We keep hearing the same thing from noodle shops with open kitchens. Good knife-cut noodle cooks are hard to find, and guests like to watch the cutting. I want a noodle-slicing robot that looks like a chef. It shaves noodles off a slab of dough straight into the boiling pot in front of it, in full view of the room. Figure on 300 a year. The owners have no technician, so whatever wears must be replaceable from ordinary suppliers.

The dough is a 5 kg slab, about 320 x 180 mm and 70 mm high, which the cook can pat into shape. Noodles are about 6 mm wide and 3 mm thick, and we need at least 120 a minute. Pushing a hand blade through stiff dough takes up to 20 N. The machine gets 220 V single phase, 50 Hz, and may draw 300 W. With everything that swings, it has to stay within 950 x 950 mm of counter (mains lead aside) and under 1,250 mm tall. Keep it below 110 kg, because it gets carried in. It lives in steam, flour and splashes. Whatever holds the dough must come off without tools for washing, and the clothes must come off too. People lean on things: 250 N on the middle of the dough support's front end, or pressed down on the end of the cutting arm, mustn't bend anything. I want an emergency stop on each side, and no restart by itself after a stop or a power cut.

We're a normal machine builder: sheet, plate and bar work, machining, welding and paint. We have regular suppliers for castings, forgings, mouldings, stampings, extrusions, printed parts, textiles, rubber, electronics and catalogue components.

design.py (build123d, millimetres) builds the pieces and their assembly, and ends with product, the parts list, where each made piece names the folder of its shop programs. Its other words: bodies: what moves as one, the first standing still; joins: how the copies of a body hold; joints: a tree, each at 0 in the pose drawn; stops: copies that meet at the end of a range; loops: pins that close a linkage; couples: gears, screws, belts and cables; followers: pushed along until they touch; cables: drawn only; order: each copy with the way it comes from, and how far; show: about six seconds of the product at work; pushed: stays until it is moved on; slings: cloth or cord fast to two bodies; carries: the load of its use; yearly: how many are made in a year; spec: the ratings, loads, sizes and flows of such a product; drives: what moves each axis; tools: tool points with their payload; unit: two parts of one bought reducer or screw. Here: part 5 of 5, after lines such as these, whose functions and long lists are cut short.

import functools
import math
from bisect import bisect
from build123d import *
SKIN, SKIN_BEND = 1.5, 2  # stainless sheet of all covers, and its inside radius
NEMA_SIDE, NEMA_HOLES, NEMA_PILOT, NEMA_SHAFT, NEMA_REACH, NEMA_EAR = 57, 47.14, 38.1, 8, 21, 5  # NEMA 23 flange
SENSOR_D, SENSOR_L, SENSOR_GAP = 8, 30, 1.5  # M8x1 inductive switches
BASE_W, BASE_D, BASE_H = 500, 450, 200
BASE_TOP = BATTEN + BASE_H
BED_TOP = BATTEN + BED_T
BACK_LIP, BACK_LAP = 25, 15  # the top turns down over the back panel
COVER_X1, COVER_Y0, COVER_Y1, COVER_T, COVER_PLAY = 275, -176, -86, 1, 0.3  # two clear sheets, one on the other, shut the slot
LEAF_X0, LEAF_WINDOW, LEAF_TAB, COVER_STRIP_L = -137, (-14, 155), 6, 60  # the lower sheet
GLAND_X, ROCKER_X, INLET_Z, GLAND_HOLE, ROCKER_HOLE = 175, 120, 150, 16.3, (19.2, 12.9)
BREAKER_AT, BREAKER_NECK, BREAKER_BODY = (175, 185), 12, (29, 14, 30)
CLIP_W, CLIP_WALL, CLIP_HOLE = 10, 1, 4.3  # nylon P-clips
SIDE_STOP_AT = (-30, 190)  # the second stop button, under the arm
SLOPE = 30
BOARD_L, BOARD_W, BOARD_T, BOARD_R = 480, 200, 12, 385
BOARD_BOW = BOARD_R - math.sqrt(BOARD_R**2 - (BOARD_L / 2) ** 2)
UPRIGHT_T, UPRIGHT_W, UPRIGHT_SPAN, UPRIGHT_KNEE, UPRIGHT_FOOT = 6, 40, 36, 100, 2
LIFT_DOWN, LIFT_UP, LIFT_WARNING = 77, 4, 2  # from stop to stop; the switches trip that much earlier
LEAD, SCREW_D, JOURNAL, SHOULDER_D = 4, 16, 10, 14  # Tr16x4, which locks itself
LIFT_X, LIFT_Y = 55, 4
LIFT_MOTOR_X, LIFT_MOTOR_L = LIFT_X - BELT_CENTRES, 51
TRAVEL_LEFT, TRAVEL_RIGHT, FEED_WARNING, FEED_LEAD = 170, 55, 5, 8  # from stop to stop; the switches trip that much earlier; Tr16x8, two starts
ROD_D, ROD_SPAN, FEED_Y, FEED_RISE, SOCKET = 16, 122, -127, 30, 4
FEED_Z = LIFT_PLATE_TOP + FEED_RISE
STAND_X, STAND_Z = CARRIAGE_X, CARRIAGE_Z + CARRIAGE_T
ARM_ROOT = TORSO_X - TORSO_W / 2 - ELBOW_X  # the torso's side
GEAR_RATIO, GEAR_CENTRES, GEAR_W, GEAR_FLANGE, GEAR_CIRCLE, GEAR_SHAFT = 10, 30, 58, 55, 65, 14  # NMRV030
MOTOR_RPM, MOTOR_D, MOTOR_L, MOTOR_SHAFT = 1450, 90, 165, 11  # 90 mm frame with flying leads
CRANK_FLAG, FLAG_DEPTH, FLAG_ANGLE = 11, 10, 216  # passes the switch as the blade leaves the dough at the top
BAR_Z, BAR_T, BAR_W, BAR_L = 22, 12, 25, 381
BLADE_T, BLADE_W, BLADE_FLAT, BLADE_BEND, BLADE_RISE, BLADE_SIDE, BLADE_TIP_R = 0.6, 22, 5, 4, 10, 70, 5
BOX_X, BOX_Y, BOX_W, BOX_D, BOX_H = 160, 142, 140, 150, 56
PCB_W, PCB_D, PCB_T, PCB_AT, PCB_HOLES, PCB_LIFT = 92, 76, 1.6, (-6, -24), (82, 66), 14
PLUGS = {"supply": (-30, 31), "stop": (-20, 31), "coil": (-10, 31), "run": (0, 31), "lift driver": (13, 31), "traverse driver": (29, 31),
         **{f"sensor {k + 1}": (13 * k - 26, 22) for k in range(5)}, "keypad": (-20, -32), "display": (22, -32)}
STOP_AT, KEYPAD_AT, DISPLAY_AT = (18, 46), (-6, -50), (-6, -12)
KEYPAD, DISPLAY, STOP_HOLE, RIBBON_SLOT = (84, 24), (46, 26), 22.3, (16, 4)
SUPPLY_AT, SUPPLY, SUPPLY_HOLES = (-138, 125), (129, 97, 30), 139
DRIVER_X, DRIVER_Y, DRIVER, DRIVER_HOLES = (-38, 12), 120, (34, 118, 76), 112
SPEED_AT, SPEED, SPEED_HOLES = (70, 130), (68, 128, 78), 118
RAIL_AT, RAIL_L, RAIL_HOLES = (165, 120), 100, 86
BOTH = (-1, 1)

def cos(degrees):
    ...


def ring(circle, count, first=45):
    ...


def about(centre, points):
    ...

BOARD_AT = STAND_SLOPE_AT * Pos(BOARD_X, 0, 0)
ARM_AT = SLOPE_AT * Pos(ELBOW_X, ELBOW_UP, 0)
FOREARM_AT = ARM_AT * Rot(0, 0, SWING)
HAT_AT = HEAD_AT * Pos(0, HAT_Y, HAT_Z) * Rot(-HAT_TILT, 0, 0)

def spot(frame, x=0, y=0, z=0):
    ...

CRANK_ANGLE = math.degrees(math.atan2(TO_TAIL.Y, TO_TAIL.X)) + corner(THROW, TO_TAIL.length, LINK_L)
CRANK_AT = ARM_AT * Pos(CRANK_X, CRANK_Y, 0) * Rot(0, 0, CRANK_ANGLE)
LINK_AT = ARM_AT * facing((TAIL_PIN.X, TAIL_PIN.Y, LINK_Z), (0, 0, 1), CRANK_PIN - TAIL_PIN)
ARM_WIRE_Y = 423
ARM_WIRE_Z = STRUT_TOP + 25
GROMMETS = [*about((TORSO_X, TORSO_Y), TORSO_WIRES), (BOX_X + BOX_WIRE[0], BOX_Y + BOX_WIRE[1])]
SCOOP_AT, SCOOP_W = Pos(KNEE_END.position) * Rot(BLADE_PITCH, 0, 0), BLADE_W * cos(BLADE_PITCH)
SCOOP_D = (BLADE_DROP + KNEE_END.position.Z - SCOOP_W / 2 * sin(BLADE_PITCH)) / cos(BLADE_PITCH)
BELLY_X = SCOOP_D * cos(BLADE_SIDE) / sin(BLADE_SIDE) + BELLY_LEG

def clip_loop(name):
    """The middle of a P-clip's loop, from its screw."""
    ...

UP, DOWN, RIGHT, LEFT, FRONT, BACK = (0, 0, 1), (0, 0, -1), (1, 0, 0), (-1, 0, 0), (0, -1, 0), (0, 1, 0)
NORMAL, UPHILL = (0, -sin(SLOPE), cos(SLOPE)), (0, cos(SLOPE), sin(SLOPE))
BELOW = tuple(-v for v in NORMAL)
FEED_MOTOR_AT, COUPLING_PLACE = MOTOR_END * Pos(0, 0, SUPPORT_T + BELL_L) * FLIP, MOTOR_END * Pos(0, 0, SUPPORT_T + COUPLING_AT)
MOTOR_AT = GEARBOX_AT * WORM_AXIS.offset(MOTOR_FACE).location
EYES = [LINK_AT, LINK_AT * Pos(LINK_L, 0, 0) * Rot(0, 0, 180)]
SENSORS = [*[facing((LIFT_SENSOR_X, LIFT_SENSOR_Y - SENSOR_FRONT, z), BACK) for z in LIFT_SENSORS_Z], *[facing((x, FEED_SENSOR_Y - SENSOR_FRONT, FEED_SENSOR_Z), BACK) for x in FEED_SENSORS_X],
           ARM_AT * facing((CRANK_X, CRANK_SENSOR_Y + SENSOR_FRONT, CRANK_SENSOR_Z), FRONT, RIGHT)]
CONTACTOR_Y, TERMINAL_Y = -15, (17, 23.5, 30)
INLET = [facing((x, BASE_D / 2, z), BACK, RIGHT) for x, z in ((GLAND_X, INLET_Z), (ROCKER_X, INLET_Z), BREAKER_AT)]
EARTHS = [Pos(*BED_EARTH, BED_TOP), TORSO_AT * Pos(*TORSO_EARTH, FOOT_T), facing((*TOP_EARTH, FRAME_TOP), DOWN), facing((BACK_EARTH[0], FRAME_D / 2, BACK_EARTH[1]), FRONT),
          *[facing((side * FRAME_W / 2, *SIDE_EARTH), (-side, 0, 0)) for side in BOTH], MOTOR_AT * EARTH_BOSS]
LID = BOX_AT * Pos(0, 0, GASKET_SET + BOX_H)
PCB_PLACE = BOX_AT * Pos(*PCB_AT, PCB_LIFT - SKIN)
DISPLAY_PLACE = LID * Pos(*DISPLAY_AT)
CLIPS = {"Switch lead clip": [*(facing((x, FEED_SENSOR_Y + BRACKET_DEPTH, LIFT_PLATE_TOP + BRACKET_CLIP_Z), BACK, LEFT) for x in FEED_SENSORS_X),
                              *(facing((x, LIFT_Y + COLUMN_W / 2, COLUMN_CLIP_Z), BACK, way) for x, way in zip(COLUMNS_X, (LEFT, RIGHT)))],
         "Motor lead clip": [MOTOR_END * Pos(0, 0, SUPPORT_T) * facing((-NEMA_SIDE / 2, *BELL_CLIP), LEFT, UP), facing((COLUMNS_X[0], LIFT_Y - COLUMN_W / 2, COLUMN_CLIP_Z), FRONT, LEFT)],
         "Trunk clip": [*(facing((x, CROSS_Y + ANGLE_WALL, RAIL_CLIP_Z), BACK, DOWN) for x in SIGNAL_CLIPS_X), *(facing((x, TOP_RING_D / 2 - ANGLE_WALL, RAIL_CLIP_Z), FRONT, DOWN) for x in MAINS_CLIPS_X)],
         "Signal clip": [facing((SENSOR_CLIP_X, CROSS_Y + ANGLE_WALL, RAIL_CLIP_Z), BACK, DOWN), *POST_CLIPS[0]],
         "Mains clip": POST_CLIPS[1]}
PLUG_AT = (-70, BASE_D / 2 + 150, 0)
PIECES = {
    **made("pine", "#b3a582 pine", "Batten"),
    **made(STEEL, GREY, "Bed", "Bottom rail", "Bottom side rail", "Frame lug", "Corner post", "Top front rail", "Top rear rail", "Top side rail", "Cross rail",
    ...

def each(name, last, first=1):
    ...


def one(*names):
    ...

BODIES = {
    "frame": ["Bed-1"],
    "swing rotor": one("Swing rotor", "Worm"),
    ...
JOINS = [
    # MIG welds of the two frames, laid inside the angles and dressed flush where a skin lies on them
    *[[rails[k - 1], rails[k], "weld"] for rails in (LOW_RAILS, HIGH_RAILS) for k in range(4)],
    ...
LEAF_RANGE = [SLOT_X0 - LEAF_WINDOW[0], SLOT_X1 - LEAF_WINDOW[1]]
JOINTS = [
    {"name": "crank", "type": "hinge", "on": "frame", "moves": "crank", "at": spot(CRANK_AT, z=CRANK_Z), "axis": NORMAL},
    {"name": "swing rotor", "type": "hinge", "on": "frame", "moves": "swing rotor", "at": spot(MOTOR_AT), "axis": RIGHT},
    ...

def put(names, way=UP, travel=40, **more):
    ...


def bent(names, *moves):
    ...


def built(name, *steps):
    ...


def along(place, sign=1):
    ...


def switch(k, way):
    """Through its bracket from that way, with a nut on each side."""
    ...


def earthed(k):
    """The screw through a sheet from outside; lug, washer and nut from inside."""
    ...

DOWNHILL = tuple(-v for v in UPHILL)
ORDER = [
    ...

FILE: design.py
    built("arm", put("Arm strut-1"), put(each("Strut dowel", 2), RIGHT), put(one("Gearbox", "Worm wheel", "Worm", "Swing motor", "Swing rotor"), NORMAL),
          put(each("Gearbox screw", 4), BELOW), put("Crank sensor bracket-1", NORMAL), put(each("Bracket screw", 8, 7), NORMAL, 90), *switch(5, DOWNHILL),
          built("shaft", put("Crank shaft-1"), put("Key-1", along(CRANK_AT * Rot(0, 90, 0)))), put("@shaft", NORMAL, 70), put("Crank washer-2", BELOW), put("Crank screw-2", BELOW),
          put("Crank-1", NORMAL), put("Crank washer-1", NORMAL), put("Crank screw-1", NORMAL),
          put("Elbow post-1", NORMAL), put("Post screw-1", BELOW),
          built("hub", put("Elbow hub-1"), put(one("Elbow bearing inner", "Elbow bearing outer"), BELOW), put("Hub spacer-1", NORMAL, 60),
                put(["Elbow bearing inner-2", "Elbow bearing outer-2"], NORMAL), put("Knife bar-1", NORMAL), put(each("Hub screw", 4), NORMAL),
                put("Blade-1", BELOW), put("Blade clamp-1", BELOW), put(each("Blade screw", 2), BELOW), put(each("Blade washer", 2), NORMAL), put(each("Blade nut", 2), NORMAL),
                put("Hand-1", NORMAL), put(each("Hand screw", 2), BELOW)),
          put("@hub", NORMAL, 70), put("Post washer-1", NORMAL), put("Hood pillar-1", NORMAL), put(one("Crank spacer", "Tail spacer"), NORMAL),
          built("rod", put("Connecting rod-1"), put("Rod nut-1", along(LINK_AT * Rot(0, 90, 0), -1)), put("Rod nut-2", along(LINK_AT * Rot(0, 90, 0))),
                put(one("Rod end", "Rod end ball"), along(LINK_AT * Rot(0, 90, 0), -1)), put(["Rod end-2", "Rod end ball-2"], along(LINK_AT * Rot(0, 90, 0)))),
          put("@rod", NORMAL), put(one("Crank pin", "Tail pin"), NORMAL, 60), put("Tail nut-1", BELOW, 20)),
    put("@arm", LEFT, 420), put(each("Strut bolt", 3), RIGHT, 310), put("Earth lug-7", DOWN), put("Toothed washer-7", DOWN), put("Earth screw-7", DOWN),
    built("left flank", put("Left flank-1"), put("Stub rim-1", RIGHT), put("Stub cheek-1", RIGHT)), bent("@left flank", (20, 0, 0), (0, 0, BOX_H + 10)), put(each("Flank screw", 8, 5), RIGHT),
    put("Torso skin-1", UP, 630), put(each("Skin screw", 4), FRONT), put(each("Skin screw", 8, 5), BACK),
    put("Inner cheek-1", RIGHT, 8), put(each("Cheek screw", 2), RIGHT),
    built("arm housing", put("Arm skin-1"), put(each("Hood nut", 2), BELOW), put("Outer cheek-1", LEFT)), put("@arm housing", LEFT, 130), put(each("Housing screw", 2), BELOW),
    put("Elbow hood-1", NORMAL), put([*each("Hood screw", 2), "Pillar screw-1"], NORMAL),
    # The jacket is sewn whole, pulled on and closed with hook tape; here its panels go on one by one
    built("jacket", put("Jacket body-1"), put("Collar-1"), put([*one("Piping", "Pocket"), *each("Button", 8)], FRONT), put(one("Hem", "Pocket band"), FRONT)),
    built("left sleeve", put("Left sleeve-1"), put("Left sleeve front-1", FRONT), put("Left sleeve side-1", BACK)),
    put("Jacket left side-1", RIGHT), put("Jacket right side-1", LEFT, 140), put("@jacket", UP, 630), put("@left sleeve", RIGHT),
    built("sleeve", put("Sleeve wrap-1"), put("Sleeve outside-1", LEFT)), put("@sleeve", LEFT, 130), put("Sleeve inside-1", RIGHT),
    {"put": ["Oversleeve-1"], "in_place": "threaded"}, {"put": ["Cuff-1"], "in_place": "wound"},  # sewn together first, and stretched over the hand
    put("Controller board-1"), put(each("Controller screw", 4)), put("Box gasket-1", UP, 70),
    built("control box", put("Control box-1"), put(each("Display stud", 2)), put(one("Keypad", "Display window", "Stop button"), UP, 50), put(one("Stop button nut", "Display"), DOWN, 60),
          put(each("Display nut", 2), DOWN, 60)),
    put("@control box", UP, 70), put(each("Sealing washer", 4)), put(each("Box screw", 8, 5)),
    built("back panel", put("Back panel-1"), put(one("Gland", "Mains switch"), BACK), put(one("Gland nut", "Breaker"), FRONT), put("Breaker nut-1", BACK), *earthed(4)),
    bent("@back panel", (0, 0, -BACK_LAP - 1), (0, 60, 0)), put(each("Panel washer", 6, 4), BACK), put(each("Panel screw", 6, 4), BACK),
    built("stop panel", put("Stop panel-1"), put("Stop button-2", LEFT, 50), put("Stop button nut-2", RIGHT, 60), *earthed(5)), built("side panel", put("Side panel-1"), *earthed(6)),
    put("@stop panel", LEFT, 60), put("@side panel", RIGHT), put(each("Panel washer", 10, 7), LEFT), put(each("Panel washer", 14, 11), RIGHT),
    put(each("Panel screw", 10, 7), LEFT), put(each("Panel screw", 14, 11), RIGHT),
    put("Head-1", UP, 90), put("Head screw-1", BACK, 70), built("hat", put("Hat-1"), put("Hat piping-1", along(HAT_AT, -1), 60)), put("@hat", along(HAT_AT), 110), put("Mains plug-1"),
]


def lead(d, colour, *points):
    """A cable through points of the frame, or (body, point), or (body, point, way); with no way given, it heads from the point before to the point after."""
    stops = [p if isinstance(p[0], str) else ("frame", p) for p in points]
    line = [Vector(stop[1]) for stop in stops]
    legs = [(b - a).normalized() for a, b in zip(line, line[1:])]
    ways = [legs[0], legs[0], *((a + b).normalized() for a, b in zip(legs[1:-2], legs[2:-1])), legs[-1], legs[-1]][:len(line)]
    return {"d": d, "finish": f"{colour} rubber", "through": [[body, list(p), list(given[0] if given else way)] for (body, p, *given), way in zip(stops, ways)]}


def held(name, k, way, lane=(0, 0), body="frame"):
    """Into and out of a clip's loop, heading that way; the lane is the lead's place in the bundle."""
    x, _, z = clip_loop(name)
    middle = Vector(spot(CLIPS[name][k], x + lane[0], 0, z + lane[1]))
    return [(body, tuple(middle + Vector(way) * side * (CLIP_W / 2 + 1)), way) for side in BOTH]


def trunk(lane, *clips):
    """Along a rail through those trunk clips in turn: 0 to 2 hold the 24 V leads on the cross rail, 3 to 5 the 220 V leads on the rear rail."""
    way = tuple((CLIPS["Trunk clip"][clips[-1]].position - CLIPS["Trunk clip"][clips[0]].position).normalized()) if clips[1:] else LEFT
    return [stop for k in clips for stop in held("Trunk clip", k, way, LANES[lane])]


def up_post(name, lane):
    """Up a shoulder post, through its two clips."""
    return [stop for k in (-2, -1) for stop in held(name, k, UP, lane)]


def down_post(name, lane):
    return [stop for k in (-1, -2) for stop in held(name, k, DOWN, lane)]


def hanging(name, moving, fixed, low, behind=0):
    """Down through a clip on the lift, round a loop that stays clear of the bed at any lift, and up through a clip on a column."""
    down, up = held(name, moving, DOWN, body="lift"), held(name, fixed, UP)
    a, b = Vector(down[1][1]), Vector(up[0][1])
    return [*down, ("frame", ((a.X + b.X) / 2, (a.Y + b.Y) / 2 + behind, low), tuple(Vector(b.X - a.X, b.Y - a.Y).normalized())), *up]


def landing(x, y, z, rise=12):
    """The last two points of a cable that comes down on a terminal."""
    return [(x, y, z + rise), (x, y, z)]


def leaving(x, y, z, rise=12):
    return landing(x, y, z, rise)[::-1]


def plug(name):
    return spot(PCB_PLACE, *PLUGS[name], PCB_T)


def to_box(name, lane):
    """Up through the grommet under the control box, in one of ten lanes, and over to a plug."""
    x, y = about(GROMMETS[2], ring(18, 10, 90))[lane]
    px, py, pz = plug(name)
    return [("frame", (x, y, BASE_TOP - 14), UP), ("frame", (x, y, BASE_TOP + 26), UP), ((x + px) / 2, (y + py) / 2, BASE_TOP + 42), *landing(px, py, pz, 12)]


def from_box(name, lane):
    return [("frame", stop[1], DOWN) if stop[0] == "frame" else stop for stop in to_box(name, lane)[::-1]]


def on_rail(y, side, reach, high):
    return RAIL_AT[0] + side * reach, RAIL_AT[1] + y, BED_TOP + high


def breaker(side, behind=0):
    return spot(INLET[2], side * BREAKER_BODY[0] / 4, 0, -SKIN - BREAKER_BODY[2] - behind)


def contactor(side, pole):
    return on_rail(CONTACTOR_Y + 7 * pole, side, 32, 0.7 * 68)

def terminal(side, k):
    return on_rail(TERMINAL_Y[k], side, 18, 0.7 * 46)


def supply(x):
    return SUPPLY_AT[0] + x, SUPPLY_AT[1], BED_TOP + SUPPLY[2] + 9


def driver(k, y):
    return DRIVER_X[k], DRIVER_Y + y, BED_TOP + DRIVER[2] + 9


def speed(y):
    return SPEED_AT[0], SPEED_AT[1] + y, BED_TOP + SPEED[2] + 9


def tail(k, beyond=0):
    return spot(SENSORS[k], z=SENSOR_L + beyond)


def on_lug(k, way):
    """The last two points of an earth lead that comes to a lug's rim from that way."""
    rim = EARTHS[k].position + Vector(way) * 4 + EARTHS[k].z_axis.direction
    return [tuple(rim + Vector(way) * 5 + EARTHS[k].z_axis.direction * 10), tuple(rim)]


def off_lug(k, way):
    return on_lug(k, way)[::-1]


def through_top(k, lane, way):
    """Through one of the grommets under the torso."""
    x, y = about(GROMMETS[k], [lane])[0]
    return [("frame", (x, y, BASE_TOP + 4 + side * 12 * way[2]), way) for side in BOTH]


def under_motor(distance):
    """The last two points of a lead that comes up to the swing motor, that far from its flange."""
    x, y, z = spot(MOTOR_AT, z=distance)
    return landing(x, y, z - MOTOR_D / 2, -30)


def side_stop(k, beyond=0):
    return -BASE_W / 2 + 28 + 9 * k, SIDE_STOP_AT[0] + 10.5 + beyond, SIDE_STOP_AT[1]


def hop(d, colour, start, end, high):
    """From one terminal up to that height, across, and down on another."""
    a, b = Vector(start), Vector(end)
    step = Vector(b.X - a.X, b.Y - a.Y).normalized() * min(5 * d, (b - a).length / 2.2)
    return lead(d, colour, *leaving(*start, 8), (a.X + step.X, a.Y + step.Y, high), (b.X - step.X, b.Y - step.Y, high), *landing(*end, 8))


FEED_WIRE_X = spot(FEED_MOTOR_AT, z=-40)[0]
DOWN_BOX = GROMMETS[2]
LANES = {"traverse motor": (3.2, 0), "board": (-1.9, -3.2), "drivers": (0.4, 3.7), "stop": (-3.2, 2.8), "cut-out": (-1.1, 0.4), "stroke": (-4.2, -0.4), "left switch": (1.7, -3.9),
         "swing motor": (-2.6, 0), "supply": (3.6, 0), "supply earth": (1.6, 4.3), "torso earth": (-0.9, 4.7), "side earth": (1.6, -4.3)}
THREE = ring(3.5, 3, 0)  # three leads in a signal clip
TOP_STOP_SIDE = (BOX_X + STOP_AT[0] - 10.5, BOX_Y + STOP_AT[1])
STOP_PINS = [spot(PCB_PLACE, PLUGS["stop"][0] + 1.25 * side, PLUGS["stop"][1], PCB_T) for side in BOTH]
# Rails and leads:
#   220 V, 2 A: plug with its 30 mA trip > gland > breaker > mains switch (live) > terminals L and N > power supply, and > contactor poles 1, 2 > speed controller (an inverter)
#   > swing motor (three phases, 0.8 A each), by a cable of four cores: U, V, W and earth.
#   Earth: plug > terminal PE > the power supply, the inverter, and a screw of its own in the bed, the top, the back, each side, the torso's foot and the swing motor, all on bare metal.
#   24 V, 4.2 A from the power supply: > controller board (0.3 A), and > contactor poles 3, 4 > lift driver and traverse driver (2 A a phase each).
#   5 V, 0.1 A from the board's regulator: controller, display, keypad, step, direction and enable of both drivers, and the pulse train whose rate sets the inverter's speed from the keypad; with no pulses it stands.
#   Board 24 V > stop button on the box > stop button under the arm > the swing motor's thermal cut-out > contactor's coil > the board's transistor:
#   each of the three drops all drives, the board senses it, and only the start key pulls the contactor in again.
#   Switches 1 to 5 (lift low, lift high, traverse left, traverse right, stroke): 24 V, 10 mA each, on the board's five sensor plugs.
#   Plugs on the board: supply JST VH, stop chain JST XH, coil Molex Micro-Fit, run JST PH (two pins each); display JST PH and both drivers JST XH (four each);
#   switches (three) and keypad (five) JST XH. Plugs that fit each other have one pin-out.
#   The 220 V leads are clipped to the rear rail and the rear shoulder post, the 24 V leads to the cross rail and the front post; the three that ride the lift are drag-chain cable.
#   A cable of several cores is drawn as one, and ends on the first of its terminals
CABLES = [
    lead(7, "black", (PLUG_AT[0] + 35, PLUG_AT[1], 16), (PLUG_AT[0] + 65, PLUG_AT[1], 16), (90, PLUG_AT[1] + 5, 5), (165, 345, 20), (GLAND_X, 305, 110), ("frame", (GLAND_X, 258, INLET_Z), FRONT), ("frame", (GLAND_X, 212, INLET_Z), FRONT),
         (180, 166, 142), *landing(*terminal(1, 1), 24)),
    lead(2.5, "green", (GLAND_X + 2, 216, INLET_Z), (GLAND_X + 4, 204, INLET_Z), (192, 178, 140), (188, 156, 116), *landing(*terminal(1, 2))),
    lead(2.5, "green", *leaving(*terminal(-1, 2), 6), (158, 162, 102), (180, 174, 88), *on_lug(0, LEFT)),
    lead(2.5, "green", *leaving(*terminal(-1, 2), 14), (132, 174, 118), (100, 202, 126), *on_lug(3, DOWN)),
    lead(2.5, "green", *leaving(*terminal(-1, 2), 20), (126, 152, 146), (92, 152, 166), *landing(*speed(20))),
    lead(2.5, "green", *leaving(*terminal(-1, 2), 26), (138, 176, 160), (122, 200, 198), *trunk("supply earth", 3, 4), (-60, 194, 196), (-112, 146, 146), *landing(*supply(22))),
    lead(2.5, "green", *off_lug(0, RIGHT), (216, 178, 100), (224, 172, 136), *on_lug(5, BACK)),
    lead(2.5, "green", *off_lug(0, BACK), (204, 190, 110), (208, 186, 190), *on_lug(2, BACK)),
    lead(2.5, "green", *off_lug(2, LEFT), (178, 184, 210), (125, 203, 208), *trunk("torso earth", 3, 4, 5), (-146, 194, 204), (-160, 172, 212), *through_top(1, (-6, 0), UP), (-174, 150, 282), *on_lug(1, RIGHT)),
    lead(2.5, "green", *off_lug(1, BACK), (-202, 170, 290), (-200, 204, 330), *up_post("Mains clip", (0, -3.5)), (-196, 200, 540), (-184, 164, 584), *on_lug(6, BACK)),
    lead(2.5, "green", *off_lug(2, FRONT), (198, 154, 214), (176, 180, 202), (125, 210, 204), *trunk("side earth", 3, 4, 5), (-170, 206, 196), (-220, 176, 158), *on_lug(4, BACK)),
    lead(2.5, "brown", (GLAND_X - 1, 216, INLET_Z + 2), (GLAND_X - 1, 204, INLET_Z + 3), (180, 176, 166), breaker(1, 12), breaker(1)),
    lead(2.5, "brown", breaker(-1), breaker(-1, 12), (144, 176, 168), (ROCKER_X + 3, 196, INLET_Z), (ROCKER_X + 3, BASE_D / 2 - 17.1, INLET_Z)),
    lead(2.5, "brown", (ROCKER_X - 3, BASE_D / 2 - 17.1, INLET_Z), (ROCKER_X - 3, 196, INLET_Z), (120, 160, 136), (138, 140, 114), *landing(*terminal(-1, 0))),
    lead(4, "black", *leaving(*terminal(1, 0), 28), (190, 124.5, 124), *landing(*contactor(1, 1))),
    lead(5, "black", *leaving(*terminal(-1, 1), 30), (138, 172, 168), (122, 202, 198), *trunk("supply", 3, 4), (-56, 198, 190), (-98, 148, 146), *landing(*supply(38), 18)),
    hop(4, "black", contactor(-1, 1), speed(5), 160),
    lead(7, "black", *leaving(*speed(35), 14), (56, 184, 186), (24, 205, 207), *trunk("swing motor", 4, 5), (-140, 200, 205), (-152, 178, 207), *through_top(1, (3, 0), UP), (-178, 188, 310),
         *up_post("Mains clip", (0, 1.2)), (-182, 190, 540), *under_motor(75)),
    lead(4, "red", *leaving(*supply(-10)), (-152, 92, 170), (-138, 66, 204), *trunk("drivers", 0, 1, 2), (130, 70, 194), (186, 90, 146), *landing(*contactor(1, -1), 16)),
    hop(4, "red", contactor(-1, -1), driver(1, -12), 160),
    hop(4, "red", driver(1, -2), driver(0, -2), 160),
    lead(5, "grey", *leaving(*driver(0, -32), 8), (-36, 68, 162), (LIFT_MOTOR_X, 48, 142), (LIFT_MOTOR_X, LIFT_Y + NEMA_SIDE / 2 - 0.3, 138)),
    lead(5, "grey", ("lift", (FEED_WIRE_X, FEED_Y + NEMA_SIDE / 2 - 0.3, FEED_Z)), ("lift", (FEED_WIRE_X, FEED_Y + NEMA_SIDE / 2 + 3, FEED_Z)), ("lift", (-207, -77, 198)), ("lift", (-181, -86, 219)),
         *hanging("Motor lead clip", 0, 1, 104), (-171, -29, 198), (-179, 0, 211), (-174, 40, 202), (-148, 58, 203), *trunk("traverse motor", 0, 1), (10, 70, 190), *landing(*driver(1, -32), 20)),
    lead(4, "red", *leaving(*supply(-30)), (-166, 88, 174), (-144, 60, 208), *trunk("board", 0, 1, 2), (114, 78, 206), (128, 150, 200), *to_box("supply", 1)),
    lead(3.5, "grey", *from_box("lift driver", 6), (110, 142, 196), (-10, 142, 176), *landing(*driver(0, 30))),
    lead(3.5, "grey", *from_box("traverse driver", 7), (120, 146, 192), (36, 144, 176), *landing(*driver(1, 30))),
    lead(3, "grey", *from_box("run", 5), (122, 132, 188), (82, 100, 170), *landing(*speed(-35))),
    lead(3, "grey", *from_box("coil", 2), (126, 140, 184), (126, 98, 146), *landing(*contactor(-1, -2))),
    lead(1.8, "red", *leaving(*STOP_PINS[0], 8), (144, 160, 276), (156, TOP_STOP_SIDE[1] - 6, 264), (*TOP_STOP_SIDE, 260)),
    lead(3, "grey", (*TOP_STOP_SIDE, 270), (157, TOP_STOP_SIDE[1] - 2, 274), (144, 177, 274), (DOWN_BOX[0] + 2, DOWN_BOX[1], 256), (DOWN_BOX[0] + 2, DOWN_BOX[1], 218), (132, 146, 204), (110, 80, 211),
         *trunk("stop", 2, 1, 0), (-170, 60, 206), (-206, 36, 194), side_stop(1, 20), side_stop(1)),
    lead(3, "grey", side_stop(0), side_stop(0, 20), (-212, 64, 190), (-172, 100, 204), *through_top(0, (-5, 0), UP), (-196, 88, 310), *up_post("Signal clip", THREE[0]), (-180, 104, 540), *under_motor(105)),
    lead(3, "grey", *under_motor(120)[::-1], (-172, 102, 538), *down_post("Signal clip", THREE[1]), (-192, 86, 310), *through_top(0, (3, 4), DOWN), (-150, 92, 210), (-136, 66, 209),
         *trunk("cut-out", 0, 1, 2), (108, 82, 209), (128, 146, 206), (DOWN_BOX[0] - 2, DOWN_BOX[1], 226), (DOWN_BOX[0] - 2, DOWN_BOX[1], 262), (135, 161, 280), *landing(*STOP_PINS[1], 12)),
    lead(1, "grey", *leaving(*plug("keypad")), (146, 90, 278), spot(LID, *KEYPAD_AT, -10), spot(LID, *KEYPAD_AT)),
    lead(3, "grey", *leaving(*plug("display"), 8), (174, 96, 272), spot(DISPLAY_PLACE, 16, -DISPLAY[1] / 2 - 6, -10), spot(DISPLAY_PLACE, 16, -DISPLAY[1] / 2, -10)),
    lead(3, "grey", tail(0), tail(0, 1), (121, 72, 86), (119, 70, 150), (128, 58, 198), *held("Signal clip", 0, RIGHT, THREE[0]), (184, 78, 208), (150, 146, 200), *to_box("sensor 1", 3)),
    lead(3, "grey", tail(1), tail(1, 1), (124, 73, 170), (134, 60, 204), *held("Signal clip", 0, RIGHT, THREE[1]), (182, 80, 211), (150, 148, 204), *to_box("sensor 2", 4)),
    lead(3, "grey", ("lift", tail(2)), ("lift", tail(2, 28)), *hanging("Switch lead clip", 0, 2, 104, 4), (-150, 50, 199), *trunk("left switch", 0, 1, 2), (116, 76, 206), (138, 150, 200), *to_box("sensor 3", 0)),
    lead(3, "grey", ("lift", tail(3)), ("lift", tail(3, 28)), *hanging("Switch lead clip", 1, 3, 104, 4), (194, 48, 197), (183, 58, 208), *held("Signal clip", 0, LEFT, THREE[2]), (138, 78, 211), (146, 146, 202), *to_box("sensor 4", 8)),
    lead(3, "grey", tail(4), tail(4, 10), spot(ARM_AT, 34, 353, 22), spot(ARM_AT, 56, 380, 0), spot(ARM_AT, 60, ARM_WIRE_Y - 12, ARM_WIRE_Z), ("frame", spot(ARM_AT, ARM_ROOT - 2, ARM_WIRE_Y, ARM_WIRE_Z), RIGHT),
         ("frame", spot(ARM_AT, ARM_ROOT + 14, ARM_WIRE_Y, ARM_WIRE_Z), RIGHT), (-200, 90, 600), (-204, 80, 545), *down_post("Signal clip", THREE[2]), (-194, 82, 308), *through_top(0, (3, -4), DOWN),
         (-152, 86, 214), (-138, 64, 212), *trunk("stroke", 0, 1, 2), (112, 78, 212), (142, 150, 204), *to_box("sensor 5", 9)),
]

# The loaf, 180 wide, 320 long and 72 high (5 kg), lies against the lower lip; the board steps while the blade turns round above it.
# At every lift that this loaf needs, the edge reaches 91 or more to each side of the board's middle line, and leaves the loaf at 2.7 to 3.3 m/s.
NOODLE_W, NOODLE_T, DOUGH_Z, STEP_ARC = 6, 3, -45, 80
STEP_FROM = (-90 - FLAG_ANGLE - CRANK_ANGLE) % 360  # the crank's turn until its hole reaches the switch
STROKE_S = 60 * GEAR_RATIO / MOTOR_RPM
RISE_S = 0.35  # the lift makes 10 mm/s, so the crank slows a little while the board rises by a layer
LAYER_END = TRAVEL_RIGHT - FEED_WARNING - 1  # the blade runs beside the loaf there, and the board rises under it
PASSES = [abs(k) for k in range(-1, 13)]  # noodles from the layer's end: it cuts both ways, and the crank never stops
FIRST_CUT = LAYER_END - NOODLE_W * (PASSES[0] + 1)
LEAF_FREE = LEAF_WINDOW[1] - 2 * COVER_T - (STAND_X + UPRIGHT_SPAN / 2 + UPRIGHT_T)  # from here on the right upright pushes the leaf
SHOW = [{"move": {"lift": DOUGH_Z, "traverse": LEAF_FREE}, "seconds": 0.9}, {"move": {"traverse": FIRST_CUT, "leaf": FIRST_CUT - LEAF_FREE}, "seconds": 0.3}]
for k, noodles in enumerate(PASSES):
    turn, height, leaf = STEP_FROM + 360 * k, DOUGH_Z + NOODLE_T / cos(SLOPE) * (k > PASSES.index(0)), LAYER_END - NOODLE_W * min(PASSES[:k + 1]) - LEAF_FREE
    SHOW += [{"move": {"crank": turn, "lift": height}, "seconds": RISE_S if k == PASSES.index(0) + 1 else STROKE_S * (360 - STEP_ARC if k else STEP_FROM) / 360, "steady": True},
             {"move": {"crank": turn + STEP_ARC, "traverse": LAYER_END - NOODLE_W * noodles, "leaf": leaf}, "seconds": STROKE_S * STEP_ARC / 360, "steady": True}]

product = {
    "name": "Noodle-slicing chef robot",
    "yearly": 300,
    "pieces": PIECES,
    "bodies": BODIES,
    "joins": JOINS,
    "joints": JOINTS,
    "loops": [{"between": ["rod", "forearm"], "at": spot(EYES[0]), "axis": NORMAL}],
    "stops": [{"joint": "lift", "at": -LIFT_DOWN, "between": ["Lift plate-1", "Bumper-1"]}, {"joint": "lift", "at": LIFT_UP, "between": ["Top stop-1", "Drive plate-1"]},
              {"joint": "traverse", "at": -TRAVEL_LEFT, "between": ["Bushing block-2", "Rod buffer-1"]}, {"joint": "traverse", "at": TRAVEL_RIGHT, "between": ["Bushing block-4", "Rod buffer-2"]},
              *({"joint": "leaf", "at": end, "between": ["Slot leaf-1", "Base skin-1"]} for end in LEAF_RANGE)],
    "followers": [{"joint": "cover", "between": [*one("Slot cover", "Slot leaf", "Base skin"), *each("Top side rail", 2)], "toward": -1},  # it lies on the leaf, which skin and rails carry
                  {"joint": "leaf", "between": ["Slot leaf-1", *each("Upright", 2)], "pushed": True}],
    "couples": [{"follows": "swing rotor", "drive": "crank", "ratio": GEAR_RATIO, "between": ["Worm-1", "Worm wheel-1"], "unit": True},
                {"follows": "lift screw", "drive": "lift", "ratio": -360 / LEAD, "between": ["Lift screw-1", "Lift nut-1"], "unit": True},
                {"follows": "lift rotor", "drive": "lift screw", "between": ["Motor pulley-1", "Screw pulley-1"], "belt": "Belt-1"},
                {"follows": "traverse screw", "drive": "traverse", "ratio": -360 / FEED_LEAD, "between": ["Traverse screw-1", "Traverse nut-1"], "unit": True}],
    "slings": [["Oversleeve-1", "frame", "forearm"]],
    # Crank: 0.79 N m x 10 x 0.8, which gives 25 N at the blade; the inverter holds that torque from 50 to 145 strokes a minute.
    # Lift: 0.65 N m at speed and 0.8 at rest on a 4 mm lead at 35%; less its own weight of 150 N, that can't bend the knife bar, which yields at 480 N.
    # Traverse: 0.3 N m at 1000 rpm on an 8 mm lead at 50%; it steps 6 mm in the 0.09 s for which the blade is past the dough, and stops within 2.5 mm.
    "drives": [{"joint": "crank", "by": one("Swing motor", "Swing rotor"), "rated": 6.3, "peak": 12, "speed": 6 * MOTOR_RPM / GEAR_RATIO, "brake": False},
               {"joint": "lift", "by": one("Lift motor", "Lift rotor"), "rated": 360, "peak": 440, "speed": 10, "brake": False},
               {"joint": "traverse", "by": one("Traverse motor", "Traverse rotor"), "rated": 115, "peak": 430, "speed": 133, "brake": False}],
    "tools": [{"on": "Dough board-1", "at": spot(BOARD_AT), "payload_kg": 5}, {"on": "Blade-1", "at": spot(FOREARM_AT * Pos(BAR_L, 0, BAR_Z) * SCOOP_AT, BELLY_X + BLADE_FLAT / 2, -SCOOP_W / 2, BLADE_T - SCOOP_D), "payload_kg": 0}],
    "carries": [{"on": ["Dough board-1"], "newtons": 50}],
    "cables": CABLES,
    "order": ORDER,
    "show": SHOW,
    "spec": {"grams": 100000, "volts": 220, "watts": 300,
             "loads": [{"on": "Knife bar-1", "newtons": 250, "way": BELOW, "at": spot(FOREARM_AT, BAR_L - 5, 0, BAR_Z + BAR_T)},
                       {"on": "Dough board-1", "newtons": 250, "way": DOWN, "at": spot(BOARD_AT, -BOARD_BOW, 20 - BOARD_L / 2, 0)}, {"joint": "crank", "newton_metres": 12}]},
}
